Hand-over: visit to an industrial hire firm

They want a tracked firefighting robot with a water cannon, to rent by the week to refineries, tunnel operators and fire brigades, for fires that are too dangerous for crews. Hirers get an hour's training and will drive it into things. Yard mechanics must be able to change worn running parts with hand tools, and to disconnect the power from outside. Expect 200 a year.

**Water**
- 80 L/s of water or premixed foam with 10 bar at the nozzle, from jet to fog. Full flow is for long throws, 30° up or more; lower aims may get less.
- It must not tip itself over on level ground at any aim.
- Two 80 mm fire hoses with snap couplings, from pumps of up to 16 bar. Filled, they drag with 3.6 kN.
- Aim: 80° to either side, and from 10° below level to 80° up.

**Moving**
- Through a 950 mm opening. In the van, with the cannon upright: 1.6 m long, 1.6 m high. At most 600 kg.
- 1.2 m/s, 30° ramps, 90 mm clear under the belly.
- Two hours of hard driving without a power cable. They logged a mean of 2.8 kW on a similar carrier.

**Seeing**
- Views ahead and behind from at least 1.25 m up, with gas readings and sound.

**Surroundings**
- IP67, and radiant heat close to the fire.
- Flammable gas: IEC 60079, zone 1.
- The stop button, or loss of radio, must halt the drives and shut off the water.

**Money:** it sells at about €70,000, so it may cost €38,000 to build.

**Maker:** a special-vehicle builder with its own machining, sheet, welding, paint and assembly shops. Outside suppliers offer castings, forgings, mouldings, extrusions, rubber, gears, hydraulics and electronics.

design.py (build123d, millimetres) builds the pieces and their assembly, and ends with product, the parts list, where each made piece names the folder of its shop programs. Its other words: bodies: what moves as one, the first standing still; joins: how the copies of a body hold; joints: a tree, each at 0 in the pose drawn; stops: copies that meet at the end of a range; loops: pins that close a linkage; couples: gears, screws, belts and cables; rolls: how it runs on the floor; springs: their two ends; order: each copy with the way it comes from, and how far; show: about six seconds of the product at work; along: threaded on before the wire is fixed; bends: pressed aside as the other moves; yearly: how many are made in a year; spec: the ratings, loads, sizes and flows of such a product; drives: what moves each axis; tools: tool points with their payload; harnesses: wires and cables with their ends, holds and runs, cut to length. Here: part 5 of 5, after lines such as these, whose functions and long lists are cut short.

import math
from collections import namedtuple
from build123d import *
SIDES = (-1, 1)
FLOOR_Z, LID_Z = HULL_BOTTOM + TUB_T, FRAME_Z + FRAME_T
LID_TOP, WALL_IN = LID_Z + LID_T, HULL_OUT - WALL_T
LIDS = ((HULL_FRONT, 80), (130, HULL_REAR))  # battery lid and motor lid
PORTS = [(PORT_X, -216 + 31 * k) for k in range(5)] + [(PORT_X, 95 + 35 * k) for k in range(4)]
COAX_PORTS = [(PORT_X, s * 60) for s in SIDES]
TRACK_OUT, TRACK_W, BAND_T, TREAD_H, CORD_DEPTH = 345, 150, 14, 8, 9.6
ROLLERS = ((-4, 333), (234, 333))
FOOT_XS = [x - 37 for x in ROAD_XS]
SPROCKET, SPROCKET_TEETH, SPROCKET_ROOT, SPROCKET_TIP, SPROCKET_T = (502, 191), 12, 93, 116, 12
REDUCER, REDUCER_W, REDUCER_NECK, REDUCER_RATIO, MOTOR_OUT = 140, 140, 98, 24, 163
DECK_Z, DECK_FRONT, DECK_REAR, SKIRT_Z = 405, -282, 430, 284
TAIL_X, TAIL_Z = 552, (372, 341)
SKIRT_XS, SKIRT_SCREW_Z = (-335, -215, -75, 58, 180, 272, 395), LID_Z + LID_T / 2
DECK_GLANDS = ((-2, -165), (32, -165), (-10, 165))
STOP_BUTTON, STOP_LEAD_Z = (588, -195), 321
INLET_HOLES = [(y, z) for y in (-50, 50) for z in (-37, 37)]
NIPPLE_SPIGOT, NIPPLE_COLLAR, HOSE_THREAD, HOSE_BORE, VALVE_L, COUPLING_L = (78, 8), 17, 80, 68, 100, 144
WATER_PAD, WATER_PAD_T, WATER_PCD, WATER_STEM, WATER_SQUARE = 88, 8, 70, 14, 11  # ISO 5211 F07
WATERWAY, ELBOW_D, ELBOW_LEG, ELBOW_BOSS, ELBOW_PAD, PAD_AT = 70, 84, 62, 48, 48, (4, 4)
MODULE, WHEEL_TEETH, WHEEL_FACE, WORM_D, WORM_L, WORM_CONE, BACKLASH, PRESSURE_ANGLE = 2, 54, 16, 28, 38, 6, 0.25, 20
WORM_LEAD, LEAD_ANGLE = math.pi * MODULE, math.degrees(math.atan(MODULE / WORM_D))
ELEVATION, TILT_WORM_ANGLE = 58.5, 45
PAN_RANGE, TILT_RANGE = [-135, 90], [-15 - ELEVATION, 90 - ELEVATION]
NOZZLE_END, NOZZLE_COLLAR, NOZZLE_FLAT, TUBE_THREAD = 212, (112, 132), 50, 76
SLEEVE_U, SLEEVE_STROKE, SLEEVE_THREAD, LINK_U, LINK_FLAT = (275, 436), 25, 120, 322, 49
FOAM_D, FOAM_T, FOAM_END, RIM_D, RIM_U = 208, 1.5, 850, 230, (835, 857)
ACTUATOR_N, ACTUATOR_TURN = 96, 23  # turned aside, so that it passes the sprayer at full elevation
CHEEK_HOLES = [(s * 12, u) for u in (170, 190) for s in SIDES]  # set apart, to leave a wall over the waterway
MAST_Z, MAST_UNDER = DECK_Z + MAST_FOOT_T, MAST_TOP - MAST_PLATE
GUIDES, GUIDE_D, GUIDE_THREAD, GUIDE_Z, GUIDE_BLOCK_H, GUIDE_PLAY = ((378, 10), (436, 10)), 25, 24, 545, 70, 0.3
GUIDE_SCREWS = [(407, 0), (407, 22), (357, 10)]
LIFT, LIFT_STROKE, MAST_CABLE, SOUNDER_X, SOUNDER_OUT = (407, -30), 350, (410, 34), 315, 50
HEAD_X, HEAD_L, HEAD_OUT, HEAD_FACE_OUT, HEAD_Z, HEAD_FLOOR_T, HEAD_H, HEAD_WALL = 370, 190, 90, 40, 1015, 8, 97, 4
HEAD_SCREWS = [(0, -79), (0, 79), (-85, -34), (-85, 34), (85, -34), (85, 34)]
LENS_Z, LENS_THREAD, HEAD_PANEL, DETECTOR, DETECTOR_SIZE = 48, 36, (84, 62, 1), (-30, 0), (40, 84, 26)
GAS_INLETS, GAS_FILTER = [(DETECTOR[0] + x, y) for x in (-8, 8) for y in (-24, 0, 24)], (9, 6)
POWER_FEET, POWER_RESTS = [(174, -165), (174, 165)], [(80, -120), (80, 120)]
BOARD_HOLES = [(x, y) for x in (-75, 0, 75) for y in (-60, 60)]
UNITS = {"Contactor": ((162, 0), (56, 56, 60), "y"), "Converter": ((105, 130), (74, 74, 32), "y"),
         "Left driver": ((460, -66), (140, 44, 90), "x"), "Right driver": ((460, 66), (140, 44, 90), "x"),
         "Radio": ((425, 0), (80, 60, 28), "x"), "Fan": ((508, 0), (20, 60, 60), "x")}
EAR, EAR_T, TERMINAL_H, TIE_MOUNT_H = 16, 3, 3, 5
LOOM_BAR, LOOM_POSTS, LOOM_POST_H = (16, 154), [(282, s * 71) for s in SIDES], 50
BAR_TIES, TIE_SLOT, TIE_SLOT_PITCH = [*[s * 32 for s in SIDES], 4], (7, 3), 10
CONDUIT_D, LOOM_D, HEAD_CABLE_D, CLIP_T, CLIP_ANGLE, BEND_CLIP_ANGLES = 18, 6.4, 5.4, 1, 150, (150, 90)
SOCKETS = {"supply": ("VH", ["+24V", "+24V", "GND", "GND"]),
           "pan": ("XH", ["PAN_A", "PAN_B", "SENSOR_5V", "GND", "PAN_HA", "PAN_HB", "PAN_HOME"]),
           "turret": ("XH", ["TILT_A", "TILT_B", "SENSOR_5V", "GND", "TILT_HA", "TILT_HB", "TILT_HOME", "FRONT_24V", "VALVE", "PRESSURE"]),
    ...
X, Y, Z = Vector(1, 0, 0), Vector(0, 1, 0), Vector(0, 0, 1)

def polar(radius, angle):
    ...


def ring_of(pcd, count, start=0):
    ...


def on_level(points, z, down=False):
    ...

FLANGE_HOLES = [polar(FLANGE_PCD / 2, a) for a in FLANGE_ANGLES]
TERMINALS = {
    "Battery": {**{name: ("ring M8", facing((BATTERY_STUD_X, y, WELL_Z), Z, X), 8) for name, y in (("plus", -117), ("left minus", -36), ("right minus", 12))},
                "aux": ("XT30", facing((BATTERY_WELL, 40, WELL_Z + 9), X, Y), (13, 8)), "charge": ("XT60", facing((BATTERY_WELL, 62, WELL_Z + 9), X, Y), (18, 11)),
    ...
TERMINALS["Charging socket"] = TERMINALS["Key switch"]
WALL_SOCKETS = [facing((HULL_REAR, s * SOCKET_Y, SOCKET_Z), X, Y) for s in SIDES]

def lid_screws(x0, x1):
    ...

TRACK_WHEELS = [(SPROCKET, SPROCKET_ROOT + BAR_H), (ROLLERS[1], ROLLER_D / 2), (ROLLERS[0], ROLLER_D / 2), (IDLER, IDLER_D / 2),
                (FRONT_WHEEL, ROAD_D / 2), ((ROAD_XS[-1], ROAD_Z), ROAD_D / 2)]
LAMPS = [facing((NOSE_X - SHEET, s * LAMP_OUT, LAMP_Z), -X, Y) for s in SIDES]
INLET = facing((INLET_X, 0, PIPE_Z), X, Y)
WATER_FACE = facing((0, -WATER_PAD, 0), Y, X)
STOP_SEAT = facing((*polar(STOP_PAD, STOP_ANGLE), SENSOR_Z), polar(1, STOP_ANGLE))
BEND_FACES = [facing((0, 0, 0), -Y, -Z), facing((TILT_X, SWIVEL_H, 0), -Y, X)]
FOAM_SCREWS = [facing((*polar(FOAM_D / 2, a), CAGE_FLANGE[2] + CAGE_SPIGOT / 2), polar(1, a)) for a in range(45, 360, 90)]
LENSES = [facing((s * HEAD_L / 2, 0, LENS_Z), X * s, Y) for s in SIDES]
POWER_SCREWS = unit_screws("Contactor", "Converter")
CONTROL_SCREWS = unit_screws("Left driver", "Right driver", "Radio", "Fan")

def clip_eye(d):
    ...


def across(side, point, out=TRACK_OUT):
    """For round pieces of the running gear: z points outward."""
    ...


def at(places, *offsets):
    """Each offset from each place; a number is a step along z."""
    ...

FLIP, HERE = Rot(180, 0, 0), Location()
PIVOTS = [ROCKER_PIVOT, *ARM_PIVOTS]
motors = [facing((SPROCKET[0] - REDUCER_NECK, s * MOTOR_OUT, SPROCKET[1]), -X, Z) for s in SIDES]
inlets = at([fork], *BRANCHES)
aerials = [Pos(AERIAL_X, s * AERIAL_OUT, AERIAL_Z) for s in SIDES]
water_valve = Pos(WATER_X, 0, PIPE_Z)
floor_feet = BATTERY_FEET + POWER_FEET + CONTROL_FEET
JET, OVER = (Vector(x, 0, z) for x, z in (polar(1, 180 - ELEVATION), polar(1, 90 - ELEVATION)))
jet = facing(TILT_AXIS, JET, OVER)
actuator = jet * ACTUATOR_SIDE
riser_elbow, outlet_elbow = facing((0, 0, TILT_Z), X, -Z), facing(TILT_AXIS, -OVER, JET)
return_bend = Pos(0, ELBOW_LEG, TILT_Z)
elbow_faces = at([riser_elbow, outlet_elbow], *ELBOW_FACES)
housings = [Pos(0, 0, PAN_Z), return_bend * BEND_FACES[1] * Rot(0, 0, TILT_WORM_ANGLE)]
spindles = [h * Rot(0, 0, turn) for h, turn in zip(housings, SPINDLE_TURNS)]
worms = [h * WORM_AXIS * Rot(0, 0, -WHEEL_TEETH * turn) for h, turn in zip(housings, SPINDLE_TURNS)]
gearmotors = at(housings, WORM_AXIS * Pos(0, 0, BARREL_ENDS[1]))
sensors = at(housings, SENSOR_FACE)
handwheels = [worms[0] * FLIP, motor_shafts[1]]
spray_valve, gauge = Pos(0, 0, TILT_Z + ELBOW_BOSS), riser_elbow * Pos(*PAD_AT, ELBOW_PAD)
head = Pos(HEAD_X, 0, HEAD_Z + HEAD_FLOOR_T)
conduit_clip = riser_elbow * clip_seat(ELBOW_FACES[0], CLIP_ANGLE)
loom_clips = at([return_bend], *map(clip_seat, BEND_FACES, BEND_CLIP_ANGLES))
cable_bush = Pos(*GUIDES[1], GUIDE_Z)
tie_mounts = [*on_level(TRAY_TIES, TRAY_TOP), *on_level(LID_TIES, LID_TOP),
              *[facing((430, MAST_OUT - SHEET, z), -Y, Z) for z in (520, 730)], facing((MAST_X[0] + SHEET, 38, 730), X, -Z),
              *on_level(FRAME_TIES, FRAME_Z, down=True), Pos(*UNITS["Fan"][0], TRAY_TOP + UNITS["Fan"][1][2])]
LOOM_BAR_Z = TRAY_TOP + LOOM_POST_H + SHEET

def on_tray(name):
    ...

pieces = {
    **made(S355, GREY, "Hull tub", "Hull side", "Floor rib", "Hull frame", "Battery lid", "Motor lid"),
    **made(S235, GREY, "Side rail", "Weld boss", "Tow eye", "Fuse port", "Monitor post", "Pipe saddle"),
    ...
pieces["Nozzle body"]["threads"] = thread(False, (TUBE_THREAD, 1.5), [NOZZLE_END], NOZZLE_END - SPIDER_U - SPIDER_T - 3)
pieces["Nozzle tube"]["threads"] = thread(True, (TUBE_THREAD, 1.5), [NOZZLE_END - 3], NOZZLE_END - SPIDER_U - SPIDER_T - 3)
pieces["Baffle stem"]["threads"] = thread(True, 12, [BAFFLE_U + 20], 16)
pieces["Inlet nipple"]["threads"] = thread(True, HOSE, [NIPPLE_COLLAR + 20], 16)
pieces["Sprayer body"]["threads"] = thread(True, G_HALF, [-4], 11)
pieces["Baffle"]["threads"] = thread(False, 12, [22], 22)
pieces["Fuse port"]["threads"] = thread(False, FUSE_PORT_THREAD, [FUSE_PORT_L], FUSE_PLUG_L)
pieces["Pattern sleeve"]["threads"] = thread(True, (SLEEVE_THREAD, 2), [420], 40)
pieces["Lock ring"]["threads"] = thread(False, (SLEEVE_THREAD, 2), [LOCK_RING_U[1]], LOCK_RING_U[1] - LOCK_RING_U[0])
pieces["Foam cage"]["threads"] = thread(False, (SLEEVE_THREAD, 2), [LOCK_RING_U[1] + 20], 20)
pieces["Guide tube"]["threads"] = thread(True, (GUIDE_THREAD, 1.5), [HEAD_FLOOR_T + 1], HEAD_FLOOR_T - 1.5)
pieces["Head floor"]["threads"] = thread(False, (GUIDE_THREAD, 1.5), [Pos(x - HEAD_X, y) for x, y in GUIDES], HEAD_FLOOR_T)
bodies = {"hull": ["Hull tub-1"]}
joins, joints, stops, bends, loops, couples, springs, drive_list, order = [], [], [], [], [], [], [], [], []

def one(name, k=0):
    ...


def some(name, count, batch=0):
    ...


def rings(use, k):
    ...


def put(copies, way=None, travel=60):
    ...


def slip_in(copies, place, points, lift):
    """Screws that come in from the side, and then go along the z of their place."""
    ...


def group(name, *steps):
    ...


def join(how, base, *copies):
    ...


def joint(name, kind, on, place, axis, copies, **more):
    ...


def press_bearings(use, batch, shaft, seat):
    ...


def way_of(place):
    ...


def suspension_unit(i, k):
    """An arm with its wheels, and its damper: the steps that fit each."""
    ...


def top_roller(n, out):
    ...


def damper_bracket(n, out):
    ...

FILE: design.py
def track_drive(i):
    side, out = SIDE_NAMES[i], Y * SIDES[i]
    shaft, hub, sleeve, sprocket, carrier, cover, seal, case, output, pinion, stator, rotor, brake, encoder = (one(name, i) for name in (
        "Drive shaft", "Sprocket hub", "Seal sleeve", "Sprocket", "Bearing carrier", "Seal cover", "Shaft seal", "Reducer case", "Reducer output", "Reducer input",
        "Motor stator", "Motor rotor", "Motor brake", "Motor encoder"))
    keys, screws = some("Drive key", 2, i), some("Sprocket screw", 6, i)
    closure = [one(f"Hub {part}", i) for part in ("O-ring", "cap", "washer", "bolt")]
    name = f"{side} sprocket"
    joint(name, "hinge", "hull", across(SIDES[i], SPROCKET), -Y, [shaft, hub, sleeve, sprocket, output, *closure, *keys, *screws, *some("Drive bearing inner", 2, i)])
    joint(f"{side} rotor", "hinge", "hull", motors[i], X, [rotor, pinion])
    couples.append({"follows": f"{side} rotor", "drive": name, "ratio": REDUCER_RATIO * SIDES[i], "between": [pinion, output], "unit": True})
    drive_list.append({"joint": name, "by": [stator, rotor], "rated": 210, "peak": 420, "speed": 750, "brake": True})  # 9.55 N m x 24 x 0.92; 125 rpm is 1.5 m/s
    press_bearings("Drive", i, shaft, carrier)
    join("press", cover, seal)
    join("press", hub, sleeve)
    join("press", rotor, pinion)
    return ([group(f"{side} gear motor", put([case, output, pinion]), put([stator, rotor, brake, encoder], -X), put(some("Motor screw", 4, i), -X)),
             {"put": [f"@{side} gear motor"], "path": [out * -37, X * -19, Z * 200]},
             group(f"{side} shaft", put(shaft), put(rings("Drive", 2 * i), -out, 140), put(rings("Drive", 2 * i + 1), out, 90)),
             group(f"{side} cover", put(cover), put(seal, out)),
             group(f"{side} carrier", put(carrier), put(f"@{side} shaft", out, 180), put(keys, X), put(one("Carrier O-ring", i), -out, 110)),
             put(f"@{side} carrier", out, 120), put(some("Sealing washer", 6, i), out), put(some("Carrier screw", 6, i), out),
             put(one("Cover O-ring", i), out, 80), put(f"@{side} cover", out, 80), put(some("Seal cover screw", 4, i), out)],
            [group(name, put(hub), put(sleeve, -out), put(sprocket, out), put(screws, -out)),
             put(f"@{name}", out, 80), *[put(copy, out) for copy in closure]])


def swivel(i, name, on, axis, reach, unit, rating):
    """A monitor joint: the copies that stay with its housing, and the steps that build it."""
    up, along = way_of(housings[i]), way_of(worms[i])
    housing, cap, spindle, clip, seal, wheel, key, stop, worm, worm_seal, liner, sensor = (one(piece, i) for piece in (
        "Swivel housing", "Swivel cap", "Spindle", "Spindle circlip", "Running O-ring", "Worm wheel", "Wheel key", "Stop screw",
        "Worm", "Worm seal", "Seal liner", "Home sensor"))
    motor, shaft, handwheel, grub = one(unit), one(f"{unit} shaft"), one("Handwheel", i), one("Handwheel screw", i)
    cap_ring, chamber_ring, motor_ring, sensor_ring = (one(f"{use} O-ring", i) for use in ("Cap", "Chamber", "Motor", "Sensor"))
    cap_screws, motor_screws, sensor_screws = some("Swivel cap screw", 8, i), some(f"{unit} screw", 4), some("Sensor screw", 2, i)
    collar, lower, upper = one(f"{name} stop".capitalize()), rings("Swivel", i), rings("Cap", i)
    joint(name, "hinge", on, housings[i], axis, [spindle, clip, seal, cap_ring, wheel, key, collar, lower[0], upper[0]], range=reach)
    joint(f"{name} worm", "hinge", on, worms[i], along, [worm, shaft, handwheel, grub, *some("Worm bearing inner", 2, i)])
    stops.extend({"joint": name, "at": end, "between": [collar, stop]} for end in reach)
    couples.append({"follows": f"{name} worm", "drive": name, "ratio": -WHEEL_TEETH * round(axis.dot(up)), "between": [worm, wheel]})
    drive_list.append({"joint": name, "by": [motor, shaft], **rating})
    press_bearings("Worm", i, worm, housing)
    join("press", spindle, lower[0], upper[0])
    join("press", housing, lower[1], liner, worm_seal)
    join("press", cap, upper[1])
    join("snap", spindle, clip)
    fixed = [housing, liner, cap, motor, sensor, stop, chamber_ring, worm_seal, motor_ring, sensor_ring, *cap_screws, *motor_screws, *sensor_screws,
             lower[1], upper[1], *some("Worm bearing outer", 2, i)]
    steps = [group(f"{name} cap", put(cap), put(upper, -up), put(chamber_ring, -up)),
             group(f"{name} spindle", put(spindle), put(cap_ring, -up, 100), put(f"@{name} cap", -up, 100), put(key, spindles[i].x_axis.direction),
                   put(collar, -up, 80), put(wheel, -up, 80), put(lower, -up), put(clip, -up), put(seal, -up)),
             group(f"{name} swivel", put(housing), put(liner, -up), put(rings("Worm", 2 * i), along, 110), put(f"@{name} spindle", up, 100), put(cap_screws, up),
                   {**put(worm, along, 120), "lead": WORM_LEAD, "at": worms[i].position}, put(rings("Worm", 2 * i + 1), along), put(worm_seal, -along, 20),
                   put(stop, way_of(housings[i] * STOP_SEAT)), *[put(copies, way_of(sensors[i])) for copies in (sensor_ring, sensor, sensor_screws)])]
    return fixed, steps, [put(motor_ring, along, 20), put([motor, shaft], along, 20), put(motor_screws, along, 30),
                          put(handwheel, way_of(handwheels[i])), put(grub, worms[i].x_axis.direction, 10)]


SIDE_NAMES = ("left", "right")
floor_bosses = some("Weld boss", len(floor_feet + POWER_RESTS))
floor_screws, unit_screw_copies = some("Floor screw", len(floor_feet)), some("Unit screw", len(POWER_SCREWS + CONTROL_SCREWS))

# The flameproof hull: MAG fillet welds throughout, on both sides of the plates. It is tested empty, with its lids on, at 1 MPa inside.
join("weld", "Hull tub-1", "Hull side-1", "Hull side-2", "Floor rib-1", "Hull frame-1", *some("Tow eye", 3), "Fuse port-1", *floor_bosses)
order += [put("Hull tub-1"), put(floor_bosses, Z), put("Floor rib-1", Z), put(["Tow eye-1", "Fuse port-1"], -X), put(["Tow eye-2", "Tow eye-3"], X)]
for i, s in enumerate(SIDES):
    join("weld", one("Hull side", i), "Floor rib-1", "Hull frame-1", one("Side rail", i))
    join("weld", one("Side rail", i), *some("Stub axle", len(PIVOTS), i))
    order += [put(one("Hull side", i), Y * s), put(one("Side rail", i), Y * s), put(some("Stub axle", len(PIVOTS), i), Y * s)]
order += [put("Hull frame-1", Z), put(some("Hull socket", len(PORTS)) + some("Coax socket", len(COAX_PORTS)), Z),
          group("power tray", put("Power tray-1"), put(["Contactor-1", "Converter-1"], Z), put(unit_screw_copies[:len(POWER_SCREWS)], Z)),
          {"put": ["@power tray"], "path": [Z * 5, X * 130, Z * 200]}, put(floor_screws[4:6], Z)]

# Drives and running gear.
for i, s in enumerate(SIDES):
    units = [suspension_unit(i, k) for k in range(len(PIVOTS))]
    drive_steps, sprocket_steps = track_drive(i)
    order += drive_steps
    order += [step for k in range(len(FOOT_XS)) for step in damper_bracket(i * len(FOOT_XS) + k, Y * s)]
    order += [step for k in range(len(ROLLERS)) for step in top_roller(i * len(ROLLERS) + k, Y * s)]
    order += [step for stage in zip(*units) for steps in stage for step in steps]
    order += sprocket_steps  # after the rear damper, which slides onto its eyes from behind
    order += [{"put": [one("Track", i)], "in_place": "wound"}]  # an endless belt, levered on with the idler slackened and the roller posts unscrewed

# Controls, battery and lids.
join("weld", "Battery lid-1", *some("Monitor post", 4))
join("weld", "Motor lid-1", "Pipe saddle-1")
ties = some("Tie mount", len(tie_mounts))
for base, mounts in (("Control tray-1", ties[:2]), ("Battery lid-1", ties[2:4]), ("Motor lid-1", ties[4:8]), ("Mast side-2", ties[8:10]),
                     ("Mast front-1", ties[10:11]), ("Hull frame-1", ties[11:15]), ("Fan-1", ties[15:])):
    join("glue", base, *mounts)
joint("stop button", "slide", "hull", Pos(*STOP_BUTTON, LID_TOP), -Z, ["Stop knob-1"], range=[0, 4], holds_by=["Stop housing-1", "Stop knob-1"])
order += [group("control tray", put("Control tray-1"), put(["Servo driver-1", "Servo driver-2", "Radio-1", "Fan-1"], Z), put(unit_screw_copies[len(POWER_SCREWS):], Z),
                put(some("Standoff", len(BOARD_HOLES)), Z), put("Control board-1", Z), put(some("Board screw", len(BOARD_HOLES)), Z),
                put(some("Loom post", 2), Z), put("Loom bar-1", Z), put(some("Bar screw", 2), Z), put(ties[:2] + ties[15:], Z)),
          put("@control tray", Z, 200), put(floor_screws[6:], Z), {"put": ties[11:15], "path": [Z * -10, X * -100]}, put("Battery-1", Z, 200), put(floor_screws[:4], Z),
          put(["Key switch-1", "Charging socket-1"], X), put(["Battery lid seal-1", "Motor lid seal-1"], Z),
          group("battery lid", put("Battery lid-1"), put(some("Monitor post", 4), Z)), put("@battery lid", Z),
          group("motor lid", put("Motor lid-1"), put("Pipe saddle-1", Z)), put("@motor lid", Z),
          put(some("Lid screw", 2 * len(lid_screws(*LIDS[0]))), Z), put(["Stop housing-1", "Stop knob-1"], Z), put(ties[2:8], Z)]

# Pipework and deck: TIG welds; the water valve's seat is out while its ends are welded.
join("weld", "Main pipe-1", "Riser pipe-1", "Water valve-1")
join("weld", "Inlet pipe-1", "Water valve-1", "Inlet flange-1", "Pipe clamp-1")
join("weld", "Riser flange-1", "Riser pipe-1", *some("Deck hanger", 2))
joint("water valve", "hinge", "hull", water_valve, Y, ["Valve disc-1", "Valve coupling-1"], range=[0, 90])
drive_list.append({"joint": "water valve", "by": ["Valve actuator-1", "Valve coupling-1"], "rated": 30, "peak": 30, "speed": 9})
join("weld", "Collector-1", *some("Inlet nipple", 2))
join("weld", "Deck-1", "Nose-1", "Left tail-1", "Right tail-1", *some("Nose corner", 2), *some("Deck doubler", 2), *some("Deck gusset", 2))
for doubler, gusset in zip(some("Deck doubler", 2), some("Deck gusset", 2)):
    join("weld", doubler, gusset)
for k in range(2):
    join("weld", "Nose-1", *[one(plate, k) for plate in ("Nose web", "Nose corner", "Hood side", "Hood top")])
join("weld", "Left tail-1", "Hump-1", "Aerial seat-1")
join("weld", "Right tail-1", "Hump-1", "Aerial seat-2")

order += [group("main pipe", put("Main pipe-1"), put("Riser pipe-1", Z), put("Riser flange-1", Z), put(some("Deck hanger", 2), -Z),
                put(["Water valve-1", "Valve disc-1"], X), put("Inlet pipe-1", X), put("Inlet flange-1", X), put("Pipe clamp-1", Z)),
          group("collector", put("Collector-1"), *[put(one("Inlet nipple", k), way_of(p)) for k, p in enumerate(inlets)], put("Drain valve-1", -Z)),
          group("pipework", put("@main pipe"), put("Flange O-ring-1", X), put("@collector", X), *slip_in(some("Collector screw", 4), INLET, INLET_HOLES, 27),
                put(["Valve actuator-1", "Valve coupling-1"], -Y, 30), *slip_in(some("Valve bolt", 4), WATER_FACE, ring_of(WATER_PCD, 4, 45), -16.3)),
          group("deck", put("Deck-1"), put(some("Deck doubler", 2), -Z), put(some("Deck gusset", 2), -Z, 130), put("Nose-1", -X),
                put(some("Nose web", 2), -Z, 130), put(some("Nose corner", 2), Z), put(some("Hood side", 2), -Z, 100), put(some("Hood top", 2), Z),
                put(["Left tail-1", "Right tail-1"], X, 140), put("Hump-1", Z, 120), put(some("Aerial seat", 2), Z), put(some("Aerial base", 2), Z),
                put(some("Headlamp", 2), -X), put(some("Bezel nut", 2), X), put(some("Deck gland", len(DECK_GLANDS)), Z), put(some("Gland nut", len(DECK_GLANDS)), -Z))]

# The monitor. At 2 A the gear motors give 3.2 N m at 92 rpm (pan) and 4.7 N m at 63 rpm (tilt), each into a 54:1 worm of efficiency 0.4;
# the peak is that of the bridges' 3.5 A. With water on, tilt needs 63 N m; pan needs 20 on level ground and 54 (1.6 A) across a slope of 35 degrees.
pan_fixed, pan_steps, pan_motor = swivel(0, "pan", "hull", -Z, PAN_RANGE, "Gear motor", {"rated": 69, "peak": 120, "speed": 10})
tilt_fixed, tilt_steps, tilt_motor = swivel(1, "tilt", "pan", Y, TILT_RANGE, "Tilt motor", {"rated": 100, "peak": 180, "speed": 7})
elbow_screws = [some("Elbow screw", len(FLANGE_HOLES), k) for k in range(len(elbow_faces))]
cheek_screws = [some("Cheek screw", len(CHEEK_HOLES), k) for k in range(2)]
bodies["pan"] += [*tilt_fixed, "Riser elbow-1", "Return bend-1", *elbow_screws[0], *elbow_screws[1], *some("Bend screw", len(FLANGE_HOLES)),
                  "Flange O-ring-4", "Flange O-ring-5", "Flange O-ring-6", "Pressure gauge-1", "Spray valve-1", "Valve coil-1", "Sprayer body-1", "Sprayer cap-1", "Sprayer screw-1",
                  "Inner screw-1", *some("Flange dowel", 2), "Conduit clip-1", *some("Loom clip", 2), *some("Clip screw", 3)]
bodies["tilt"] += ["Outlet elbow-1", *elbow_screws[2], *elbow_screws[3], "Flange O-ring-7", "Flange O-ring-8", "Drain plug-1", "Terminal box-1", *some("Box screw", 2),
                   "Nozzle body-1", "Nozzle tube-1", *some("Running O-ring", 2, 1), "Spider-1", "Baffle stem-1", "Stem nut-1", "Baffle-1", "Sleeve actuator-1", *some("Actuator screw", 4),
                   "Camera cheek-1", "Aiming camera-1", *cheek_screws[0], *cheek_screws[1]]
joint("pattern", "slide", "tilt", jet, -JET, ["Pattern sleeve-1", "Sleeve ram-1", "Sleeve link-1", "Link screw-1", "Lock ring-1", "Foam cage-1", "Foam barrel-1",
                                              *some("Barrel screw", 4), "Barrel rim-1"], range=[0, SLEEVE_STROKE])
drive_list.append({"joint": "pattern", "by": ["Sleeve actuator-1", "Sleeve ram-1"], "rated": 500, "peak": 700, "speed": 5})
join("press", "Riser elbow-1", *some("Flange dowel", 2))
join("press", "Spray valve-1", "Valve coil-1")
join("glue", "Foam barrel-1", "Barrel rim-1")  # stretched on over contact cement
# For service, pipework, deck, monitor and mast are hoisted off as one, with the waterway shut: base bolts, clamp screws and skirt screws
# come out, and the cables have slack to be unplugged with the top so far up.
TOP_LIFT = 180
order += [*pan_steps,
          group("pedestal", put("@pan swivel"), put("Flange O-ring-3", -Z), put("Base flange-1", -Z), put(some("Base screw", 6), -Z)),
          group("top", put("@pipework"), put(some("Hanger washer", 2), Z), put("@deck", Z, 150), put(some("Hanger screw", 2), Z),
                *[put(one(name, k), way_of(p)) for name in ("Check valve", "Hose coupling") for k, p in enumerate(inlets)],
                put("Flange O-ring-2", Z), put("@pedestal", Z), put(some("Riser screw", 4), -Z), *pan_motor),
          put("@top", Z, TOP_LIFT), put(some("Base bolt", 4), Z), put(some("Clamp screw", 2), Z, 80), put(some("Skirt shim", 2 * len(SKIRT_XS)), -Z, 14),
          put(some("Skirt screw", len(SKIRT_XS)), -Y, 15), put(some("Skirt screw", len(SKIRT_XS), 1), Y, 15),
          group("riser", put("Riser elbow-1"), put(some("Flange dowel", 2), Y, 20), put("Conduit clip-1", Z, 20), put("Clip screw-1", Z, 20)),
          put("Flange O-ring-5", Z), put("@riser", Z), *slip_in(elbow_screws[0], elbow_faces[0], FLANGE_HOLES, 19),
          *tilt_steps,
          group("bend", put("Return bend-1"), put(some("Loom clip", 2), Y, 12), put(["Clip screw-2", "Clip screw-3"], Y, 12)),
          group("upper waterway", put("@tilt swivel"), *tilt_motor, put("Flange O-ring-8", -Y), put("Outlet elbow-1", -Y), *slip_in(elbow_screws[3], elbow_faces[3], FLANGE_HOLES, 19), put("Drain plug-1", -JET),
                put("Flange O-ring-4", Y), {"put": ["@bend"], "path": [Y * 5, Z * -150]},
                *slip_in(some("Bend screw", len(FLANGE_HOLES)), return_bend * BEND_FACES[1], FLANGE_HOLES, 21), put("Flange O-ring-6", -Y)),
          put("@upper waterway", Y, 30), *slip_in(elbow_screws[1], elbow_faces[1], FLANGE_HOLES, 19), put("Inner screw-1", Y, 20),
          put("Pressure gauge-1", X), put(["Spray valve-1", "Valve coil-1"], Z), put("Sprayer body-1", Z), put("Sprayer cap-1", Z), put("Sprayer screw-1", Z),
          group("stem", put("Baffle stem-1"), put("Spider-1", -JET), put("Stem nut-1", -JET)),
          group("tube", put("Nozzle tube-1"), put("Running O-ring-3", -JET), put("Running O-ring-4", JET)),
          group("nozzle", put("Nozzle body-1"), put("@stem", JET, 80), put("@tube", JET, 250), put("Pattern sleeve-1", JET, 160), put("Baffle-1", JET),
                put("Camera cheek-1", -Y), put(cheek_screws[0], -Y), put("Aiming camera-1", -OVER, 80), put(cheek_screws[1], -Y)),
          put("Flange O-ring-7", JET), put("@nozzle", JET), *slip_in(elbow_screws[2], elbow_faces[2], FLANGE_HOLES, 19), put("Terminal box-1", -OVER), put(some("Box screw", 2), -OVER),
          *[put(copies, actuator.x_axis.direction, travel) for copies, travel in (
              ("Sleeve link-1", 15), (["Sleeve actuator-1", "Sleeve ram-1"], 15), (some("Actuator screw", 4), 40), ("Link screw-1", 70))],
          put("Lock ring-1", JET, 80), put("Foam cage-1", JET), put("Foam barrel-1", JET),
          *[put(one("Barrel screw", k), way_of(jet * p)) for k, p in enumerate(FOAM_SCREWS)], put("Barrel rim-1", JET)]

# Mast and head: the column is stitch welded and dressed.
joint("lift", "slide", "hull", Pos(*LIFT, HEAD_Z), Z, [
    "Head floor-1", "Head shell-1", *some("Guide tube", 2), "Cable bush-1", "Tube plug-1", "Lift rod-1", "Lift screw-1", *some("Head screw", len(HEAD_SCREWS)),
    *some("Head camera", 2), *some("Bezel nut", 2, 1), *some("Gas filter", len(GAS_INLETS)), "Gas detector-1", *some("Detector screw", 2)], range=[0, LIFT_STROKE])
drive_list.append({"joint": "lift", "by": ["Lift actuator-1", "Lift rod-1"], "rated": 500, "peak": 700, "speed": 15})
join("press", "Guide tube-2", "Cable bush-1")
join("press", "Guide tube-1", "Tube plug-1")
join("press", "Head floor-1", *some("Gas filter", len(GAS_INLETS)))
join("press", "Mast foot-1", "Mast grommet-1", "Sounder grommet-1")
for side_plate in some("Mast side", 2):
    join("weld", side_plate, "Mast foot-1", "Mast front-1", "Mast top-1")
order += [group("mast", put("Mast foot-1"), put(some("Mast side", 2), Z), put("Mast front-1", -X), put("Mast top-1", Z), put(ties[8:11], X, 130), put(["Mast grommet-1", "Sounder grommet-1"], Z, 20),
                put(["Lift actuator-1", "Lift rod-1"], Z, 620), put("Guide block-1", X, 130), put(some("Guide screw", len(GUIDE_SCREWS)), Z),
                put("Sounder-1", Z), put(some("Sounder screw", 2), Z), put("Head buffer-1", Z)),
          put("@mast", Z), put(some("Mast bolt", 4), Z),
          group("head carrier", put("Head floor-1"), put(some("Gas filter", len(GAS_INLETS)), -Z), put(some("Guide tube", 2), -Z),
                put(["Cable bush-1", "Tube plug-1"], -Z), put("Gas detector-1", Z), put(some("Detector screw", 2), Z)),
          put("@head carrier", Z, 480), put("Lift screw-1", Z),
          group("head", put("Head shell-1"), put("Head camera-1", -X), put("Bezel nut-3", X), put("Head camera-2", X), put("Bezel nut-4", -X)),
          put("@head", Z, 100), *slip_in(some("Head screw", len(HEAD_SCREWS)), head, HEAD_SCREWS, 17),
          put("Mast cover-1", X), put(some("Mast cover screw", 4), -Y), put(some("Mast cover screw", 4, 1), Y), put(some("Aerial", 2), Z),
          put("Fuse-1", -X, 170), put("Fuse plug-1", -X)]

# ================================================================ the product: wiring inside the hull and mast
# 48 V, 135 A   battery with its fuse of 160 A > contactor > both servo drivers (35 mm2)
# 48 V, 6 A     battery's fused outlet > key switch > converter (1 mm2); 54.6 V, 20 A charging socket > battery (2.5 mm2)
# precharge     key switch > J16 > relay and 47 ohm > both drivers (J12, J13); the contactor closes once they report their supply within 5 V
# 24 V, 11 A    converter > control board J1 > stop relay > four current-limited bridges and the water valve (J17, with its RS-485); outlets behind resettable fuses of 2 and 3 A
# 5 V, 3.3 V    made on the board and kept there; the sensors outside have a short-proof 5 V of their own
# RUN, 24 V     J9 > stop button > stop relay, contactor coil (J10) and both brakes (J12, J13): pressing it cuts all drives, drops the brakes and shuts off the water
# track motors  phases (16 mm2), brake and encoder each from their servo driver; the drivers and the battery (J11) are on CAN, which stays in the hull
# pan           bridge, Hall encoder and home switch on J2;  tilt, spray valve and pressure on J3;  sleeve and aiming camera on J4
# mast          cameras, gas detector (two-way RS-485) and microphone on J5, lift on J6, sounder on J8;  lamps J7, radio J14 with a coax to each aerial, fan J15
harnesses = []
UNIT_PLACES = {
    "Battery": [HERE], **{name: [on_tray(name)] for name in UNITS}, "Servo driver": [on_tray("Left driver"), on_tray("Right driver")],
    "Key switch": WALL_SOCKETS[:1], "Charging socket": WALL_SOCKETS[1:], "Motor stator": motors, "Motor brake": motors, "Motor encoder": motors,
    "Gear motor": gearmotors[:1], "Tilt motor": gearmotors[1:], "Valve actuator": [water_valve],
    "Home sensor": sensors, "Valve coil": [spray_valve], "Pressure gauge": [gauge], "Terminal box": at([outlet_elbow], ELBOW_PAD), "Aiming camera": [jet],
    "Sleeve actuator": [actuator], "Sleeve ram": [actuator * Pos(ACTUATOR_N, 0, 0)], "Headlamp": LAMPS, "Head camera": at([head], *LENSES),
    "Gas detector": [head * Pos(DETECTOR)], "Lift actuator": [Pos(*LIFT, MAST_Z)], "Sounder": [Pos(0, 0, MAST_Z)],
    "Stop housing": [Pos(*STOP_BUTTON, LID_TOP)], "Aerial base": aerials, "Hull socket": on_level(PORTS, LID_Z), "Coax socket": on_level(COAX_PORTS, LID_Z)}
COLOURS = ("red", "black", "white", "brown", "green", "yellow", "grey", "blue", "violet", "pink")
AMPS = {"PAN_A": 2, "PAN_B": 2, "TILT_A": 2, "TILT_B": 2, "LIFT_A": 2, "LIFT_B": 2, "SLEEVE_A": 1, "SLEEVE_B": 1,
        "STOP_24V": 1.8, "RUN": 1.8, "FRONT_24V": 0.5, "MAST_24V": 0.3, "RADIO_24V": 0.4, "GND": 0.8, "LAMPS": 0.5, "VALVE": 0.35, "WATER_24V": 0.8}
HULL_OPEN, MAIN_WIRE = "Charging socket-1", "35 mm2 silicone"


def unit_end(unit, name, k=0, **more):
    kind, place, _ = TERMINALS[unit][name]
    place = UNIT_PLACES[unit][k] * place * Pos(0, 0, 0 if "ring" in kind else TERMINAL_H)
    out, row = (place.x_axis.direction, way_of(place))[::1 if "ring" in kind else -1]
    return {"on": one(unit, k), "by": kind, "at": place.position, "out": out, "row": row, **more}


def board_end(socket, **more):
    return {"board": "Control board-1", "ref": f"J{list(SOCKETS).index(socket) + 1}", **more}


def strip(point, along, **more):
    return {"by": "strip", "at": point, "along": along, **more}


def deck_gland(k):
    """The gland, and under it the end of the conduit that it grips."""
    return {"deck": {"by": one("Deck gland", k), "at": (*DECK_GLANDS[k], DECK_Z + 7), "along": Z, "after": "@deck"},
            "mouth": {"at": (*DECK_GLANDS[k], DECK_Z - 20), "along": Z}}


def p_clip(copy, eye, after):
    return {"by": copy, "at": eye.position, "along": way_of(eye), "after": after}


def tie(k, d=6, **more):
    return {"tie": ties[k], "at": at(tie_mounts, TIE_MOUNT_H + d / 2)[k].position, "along": tie_mounts[k].x_axis.direction, **more}


def bar_tie(k, d):
    return {"tie": "Loom bar-1", "at": (LOOM_POSTS[0][0], BAR_TIES[k], LOOM_BAR_Z + d / 2), "along": X}


def wires(nets, a, b, size, pins=None, amps=None):
    """From pins of end a (all, if left out) to those of end b in turn."""
    pins = pins or [k for k, net in enumerate(nets, 1) if net]
    return [[nets[p - 1], f"{a}.{p}", f"{b}.{k}", f"{size} {COLOURS[p - 1]}", amps or AMPS.get(nets[p - 1], 0.1)] for k, p in enumerate(pins, 1)]


def cable(kind, d, nets, a="board", b="unit"):
    return [{"kind": kind, "d": d, "from": a, "to": b, "cores": [[net, str(k), str(k), COLOURS[k - 1], AMPS.get(net, 0.1)] for k, net in enumerate(nets, 1) if net]}]


def harness(name, ends, *runs, after=HULL_OPEN, **more):
    harnesses.append({"name": name, "after": after, "ends": ends, "runs": list(runs), **more})


def covered(cover, *via):
    return {"via": list(via), "cover": cover}


def inner_lead(socket, end, size, *way, amps=None, **more):
    harness(f"{socket} lead".capitalize(), {"board": board_end(socket, keyed="by length"), "unit": end}, covered("twisted", "board", *way, "unit"),
            wires=wires(SOCKETS[socket][1], "board", "unit", size, amps=amps), **more)


def outer_cable(socket, port, kind, d, inside, ends, holds, *runs, **more):
    """A hull socket's lead, whose housing goes on after threading, and the cable that plugs in outside.
    That has slack for the top to be raised and the plug undone."""
    nets = SOCKETS[socket][1]
    harness(f"{socket} lead".capitalize(), {"board": board_end(socket, fitted_in_place=True), "unit": unit_end("Hull socket", "lead", port)},
            ["board", *inside, "unit"], cables=cable(kind, d, nets))
    plug = unit_end("Hull socket", "plug", port, by=f"M17 {max(len(nets), 4)}", keyed="by coded shells", fitted_in_place=True)
    harness(f"{socket} cable".capitalize(), {"hull": plug, **ends}, *runs, holds=holds, cables=cable(kind, d, nets, "hull"), **more)


def on_jet(n, y, u):
    return (jet * Pos(n, y, u)).position


# Power. Each heavy wire has a lug of its own; two lugs lie on the contactor's stud, one over the other and fanned apart.
harness("Battery link", {"battery": unit_end("Battery", "plus"), "contactor": unit_end("Contactor", "in")}, ["battery", 195, "contactor"],
        wires=[["FUSED", "battery.1", "contactor.1", f"{MAIN_WIRE} red", 135]])
for i, (side, s) in enumerate(zip(SIDE_NAMES, SIDES)):
    lug = unit_end("Contactor", "out", out=(*polar(1, s * 30 - 10), 0))
    harness(f"{side} supply".capitalize(),
            {"contactor": {**lug, "at": lug["at"] + Z * 3 * i}, "minus": unit_end("Battery", f"{side} minus"), "driver": unit_end("Servo driver", "supply", i, pitch=14)},
            ["contactor", (112, 101)[i], "bar", 113, "driver"], ["minus", 75, "frame", 200, "bar"], holds={"frame": tie(11 + 2 * i, 10.2), "bar": bar_tie(i, 20.4)},
            wires=[["+48V", "contactor.1", "driver.1", f"{MAIN_WIRE} red", 68], ["0V", "minus.1", "driver.2", f"{MAIN_WIRE} black", 68]])
harness("Key loom", {"aux": unit_end("Battery", "aux"), "charge": unit_end("Battery", "charge"), "converter": unit_end("Converter", "in", pitch=5), "board": board_end("key"),
                     "key": unit_end("Key switch", "block", pitch=7), "inlet": unit_end("Charging socket", "block", pitch=7)},
        ["aux", 110, "frame"], ["charge", 110, "frame"], covered("sleeve", "frame", 205, "bar", 235, "fan"), ["converter", 140, "frame"],
        ["bar", 100, "board"], ["fan", 90, "key"], ["fan", 90, "inlet"],
        holds={"frame": tie(14, 9), "bar": bar_tie(2, 9), "fan": tie(15, 10)},
        wires=[["AUX", "aux.1", "key.1", "1 mm2 silicone red", 6], ["KEYED", "key.2", "converter.1", "1 mm2 silicone yellow", 6], ["0V", "aux.2", "converter.2", "1 mm2 silicone black", 6],
               ["KEYED", "key.2", "board.1", "1 mm2 silicone yellow", 1],  # in a twin ferrule
               ["CHARGE", "inlet.1", "charge.1", "2.5 mm2 silicone red", 20], ["0V", "inlet.2", "charge.2", "2.5 mm2 silicone black", 20]])

# Inside the hull.
inner_lead("supply", unit_end("Converter", "out", pitch=5), "AWG18", 155, amps=5.5)
inner_lead("contactor", unit_end("Contactor", "coil"), "AWG22", 60)
inner_lead("battery", unit_end("Battery", "data"), "AWG24", 175, "frame", 115, holds={"frame": tie(12, 3)})
inner_lead("radio", unit_end("Radio", "data"), "AWG24", 75)
inner_lead("fan", unit_end("Fan", "lead"), "AWG24", 185, (460, 37, 142), (390, 37, 158))
for i, (side, s) in enumerate(zip(SIDE_NAMES, SIDES)):
    inboard = ("lead", "other lead")[i]
    inner_lead(f"{side} driver", unit_end("Servo driver", "data", i), "AWG22", 65)
    harness(f"{side} motor".capitalize(), {"motor": unit_end("Motor stator", inboard, i, pitch=10), "driver": unit_end("Servo driver", "motor", i, pitch=12)}, ["motor", 135, "driver"],
            wires=[[phase, f"motor.{k}", f"driver.{k}", f"16 mm2 silicone {colour}", 70] for k, (phase, colour) in enumerate(zip("UVW", ("brown", "black", "grey")), 1)])
    harness(f"{side} brake and encoder".capitalize(),
            {"brake": unit_end("Motor brake", inboard, i), "encoder": unit_end("Motor encoder", inboard, i),
             "output": unit_end("Servo driver", "brake", i, keyed="by length"), "input": unit_end("Servo driver", "encoder", i)},
            ["encoder", 155, (235, s * 80, 165), "tie", 85, "input"], ["brake", 110, "tie", 90, "output"], holds={"tie": tie(i, 8)},
            wires=wires(["RUN", "BRAKE"], "output", "brake", "AWG22"),
            cables=cable("8x0.14 screened cable", 5.8, ["+5V", "GND", "A+", "A-", "B+", "B-", "Z+", "Z-"], "input", "encoder"))
    harness(f"{side} radio lead".capitalize(), {"radio": unit_end("Radio", side), "hull": unit_end("Coax socket", "lead", i, exit=X)},
            ["radio", 365, (360, s * 26, 256), "hull"], cables=[{"kind": "coax", "d": 6.1, "from": "radio", "to": "hull"}])
    harness(f"{side} aerial".capitalize(), {"hull": unit_end("Coax socket", "plug", i), "aerial": unit_end("Aerial base", "plug", i, exit=-X)},
            ["hull", (260, 310)[i], "tie", (325, 285)[i], "aerial"],
            holds={"tie": tie(6 + i, after=ties[6 + i])}, cables=[{"kind": "coax", "d": 6.1, "from": "hull", "to": "aerial"}])

# Under the deck.
outer_cable("water", 0, "2x2x0.34 screened cable", 6, [345, (255, -100, 240), (150, -200, 236)], {"unit": unit_end("Valve actuator", "lead")}, {},
            ["hull", 310, (150, -225, 335), (195, -238, 345), "unit"])
outer_cable("lamps", 2, "2x0.34 cable", 6, [290, (240, -80, 218), (150, -140, 228)], {"unit": unit_end("Headlamp", "on")}, {"rear": tie(2, after=ties[2]), "front": tie(3, after=ties[3])},
            ["hull", 225, "rear", 215, "front", 260, "unit"])
harness("Lamp link", {"left": unit_end("Headlamp", "in"), "right": unit_end("Headlamp", "on", 1)}, ["left", 315, "right"], after="Bezel nut-2",
        cables=cable("2x0.34 cable", 5, SOCKETS["lamps"][1], "left", "right"))
outer_cable("stop", 1, "2x0.34 cable", 6, [300, (245, -92, 228), (150, -168, 232)], {"unit": unit_end("Stop housing", "lead", after="Stop housing-1")},
            {"front": tie(4, after=ties[4]), "rear": tie(5, after=ties[5])},
            ["hull", 270, (135, -210, 350), (200, -212, 312), "front", 145, "rear", 130, (TAIL_X, STOP_BUTTON[1], STOP_LEAD_Z), "unit"])

# Monitor.
pan_nets, turret_nets, nozzle_nets, head_nets = (SOCKETS[name][1] for name in ("pan", "turret", "nozzle", "head"))
outer_cable("pan", 5, "7x0.34 cable", 6.4, [185],
            {"unit": strip((*DECK_GLANDS[2], DECK_Z + 34), Z), "motor": unit_end("Gear motor", "lead"), "sensor": unit_end("Home sensor", "lead")}, deck_gland(2),
            ["hull", 290, (40, 105, 375), (-30, 115, 320), "mouth"], covered("grey conduit 13", "mouth", 27, "deck", 27, "unit"),
            covered("sleeve", "unit", 72, "motor"), covered("sleeve", "unit", 200, (-30, 150, 462), (-75, 85, 445), "sensor"),
            wires=wires(pan_nets, "unit", "motor", "0.34 mm2", range(1, 7)) + wires(pan_nets, "unit", "sensor", "0.34 mm2", (3, 4, 7)))
conduit_eye = conduit_clip * clip_eye(CONDUIT_D)
outer_cable("turret", 3, "10x0.25 robot cable", 6.8, [220],
            {"unit": strip(at([conduit_eye], 26)[0].position, way_of(conduit_eye), body="pan"), "valve": unit_end("Valve coil", "lead"),
             "motor": unit_end("Tilt motor", "lead"), "sensor": unit_end("Home sensor", "lead", 1), "gauge": unit_end("Pressure gauge", "lead")},
            {**deck_gland(1), "clip": p_clip("Conduit clip-1", conduit_eye, "@riser"),
             **{name: p_clip(one("Loom clip", k), loom_clips[k] * clip_eye(LOOM_D), "@upper waterway") for k, name in enumerate(("leg", "bend"))}},
            ["hull", 240, (65, -110, 375), (32, -115, 320), "mouth"],
            covered("grey conduit 13", "mouth", 27, "deck", 520, (-20, -230, 520), (-85, -190, 570), (-50, -115, 560), "clip"), ["clip", 26, "unit"],
            covered("sleeve", "unit", 120, (90, -24, 585), "valve"), covered("sleeve", "unit", 245, (80, 20, 542), (75, 70, 595), "leg", 235, (-30, 140, 668), (-80, 178, 660), "bend"),
            covered("sleeve", "bend", 115, "motor"), covered("sleeve", "bend", 185, "sensor"), covered("sleeve", "unit", 70, "gauge"),
            wires=[wire for end, pins in (("motor", range(1, 7)), ("sensor", (3, 4, 7)), ("valve", (8, 9)), ("gauge", (3, 4, 10)))
                   for wire in wires(turret_nets, "unit", end, "0.25 mm2", pins)])
outer_cable("nozzle", 4, "8x0.25 screened robot cable", 6.6, [185], {"unit": unit_end("Terminal box", "in")}, deck_gland(0),
            ["hull", 290, (40, -100, 375), (-25, -112, 320), "mouth"], covered("grey conduit 13", "mouth", 27, "deck", 600, (-70, -310, 530), (-200, -240, 540), "unit"))
harness("Aiming camera cable", {"box": unit_end("Terminal box", "camera"), "unit": unit_end("Aiming camera", "plug")}, ["box", 180, "unit"], after="Box screw-1",
        cables=cable("3x0.25 cable", 4.5, nozzle_nets[5:], "box"))
harness("Sleeve cable", {"box": unit_end("Terminal box", "sleeve"), "unit": unit_end("Sleeve actuator", "lead")},
        ["box", 190, on_jet(-25, 56, 105), on_jet(30, 70, 112), "unit"], after="Link screw-1", cables=cable("5x0.25 cable", 5, nozzle_nets[:5], "box"))
harness("Sleeve sensor cable", {"drive": unit_end("Sleeve actuator", "sensor"), "unit": unit_end("Sleeve ram", "sensor")},
        covered("grey sleeve", "drive", 450, on_jet(45, -60, 105), on_jet(-8, -85, 150), on_jet(-19, -85, 260), on_jet(45, -65, 315), "unit"), after="Link screw-1",
        cables=cable("3x0.34 robot cable", 6, nozzle_nets[2:5], "drive"))

# Mast: the head's cable hangs in a U, and rises through the rear guide tube.
under_mast = (MAST_CABLE[0] - 30, 75, 350)
outer_cable("head", 6, "5x2x0.14 screened robot cable", HEAD_CABLE_D, [230],
            {"unit": strip((*GUIDES[1], HEAD_Z + 14), Z, body="lift"), "detector": unit_end("Gas detector", "plug"),
             "front": unit_end("Head camera", "plug", keyed="by length"), "rear": unit_end("Head camera", "plug", 1, keyed="by length")},
            {**{name: tie(k, HEAD_CABLE_D, after="@mast") for k, name in enumerate(("low", "high", "loop"), 8)},
             "bush": {"by": "Cable bush-1", "at": at([cable_bush], 8)[0].position, "along": Z, "after": "@head carrier"}},
            ["hull", 540, under_mast, (MAST_CABLE[0] + 5, MAST_CABLE[1] + 3, DECK_Z), "low", 210, "high", 125, "loop", 390, (397, 24, 470), "bush", 477, "unit"],
            ["unit", 90, "detector"], ["unit", 185, "front"], ["unit", 110, "rear"],
            wires=[wire for end, pins in (("detector", (1, 2, 3, 4, 9, 10)), ("front", (1, 2, 5, 6)), ("rear", (1, 2, 7, 8))) for wire in wires(head_nets, "unit", end, "AWG24", pins)])
outer_cable("lift", 7, "2x0.5 cable", 6, [275, (240, 85, 224), (150, 145, 230)], {"unit": unit_end("Lift actuator", "lead", keyed="by length")}, {},
            ["hull", 465, (370, 85, 362), (MAST_CABLE[0] - 5, MAST_CABLE[1], DECK_Z), "unit"])
outer_cable("sounder", 8, "2x0.22 cable", 6, [320, (250, 95, 232), (150, 180, 232)], {"unit": unit_end("Sounder", "lead", keyed="by length")}, {},
            ["hull", 370, (280, 110, 325), "unit"])

JET_REACTION = 3600  # N, at 80 L/s and 1 MPa on the nozzle
product = {
    "name": "Tracked firefighting robot",
    "yearly": 200,
    "pieces": pieces,
    "bodies": bodies,
    "joins": joins,
    "joints": joints,
    "stops": stops,
    "bends": bends,
    "loops": loops,
    "couples": couples,
    "springs": springs,
    "drives": drive_list,
    "tools": [{"on": "Barrel rim-1", "at": on_jet(0, 0, RIM_U[1]), "payload_kg": 0}],  # the barrel's mouth; it carries nothing
    "rolls": {"along": -X, "wheels": []},
    "harnesses": harnesses,
    "order": order,
    "show": [{"move": {"roll": 600, **{f"{side} sprocket": round(math.degrees(600 / (TRACK_WHEELS[0][1] + CORD_DEPTH))) for side in SIDE_NAMES}}, "seconds": 1.5},
             {"move": {"lift": LIFT_STROKE, "tilt": 30 - ELEVATION}, "seconds": 1.3},
             {"move": {"pan": -60, "pattern": SLEEVE_STROKE, "water valve": 90}, "seconds": 1.1},
             {"move": {"pan": 60, "tilt": 25}, "seconds": 1.5},
             {"move": {"pan": 0, "tilt": 0, "pattern": 0, "lift": 0, "water valve": 0}, "seconds": 1.1}],
    "spec": {"size": [1400, 840, None], "grams": 530000, "volts": 48, "watts": 2800, "run_hours": 2, "ip": 67,  # watts: the mean of hard driving
             "flows": [{"of": "water", "bar": 10, "in": mouth.position, "out": on_jet(0, 0, SLEEVE_U[1] - 5), "open": {"water valve": 90}, "shut": {"water valve": 0}}
                       for mouth in at(inlets, NIPPLE_COLLAR + VALVE_L + COUPLING_L - 5)],
             "loads": [{"on": "Nozzle body-1", "newtons": JET_REACTION, "way": -JET, "at": on_jet(0, 0, NOZZLE_END)},
                       *[{"on": copy, "newtons": 1800, "way": X} for copy in ("Tow eye-2", "Tow eye-3")],  # two filled hoses in tow, on their straps
                       *[{"in": copy, "bar": 16} for copy in ("Collector-1", "Inlet pipe-1")],  # the pump against the shut valve
                       *[{"in": copy, "bar": 10} for copy in ("Main pipe-1", "Return bend-1", "Nozzle tube-1")]]},
}
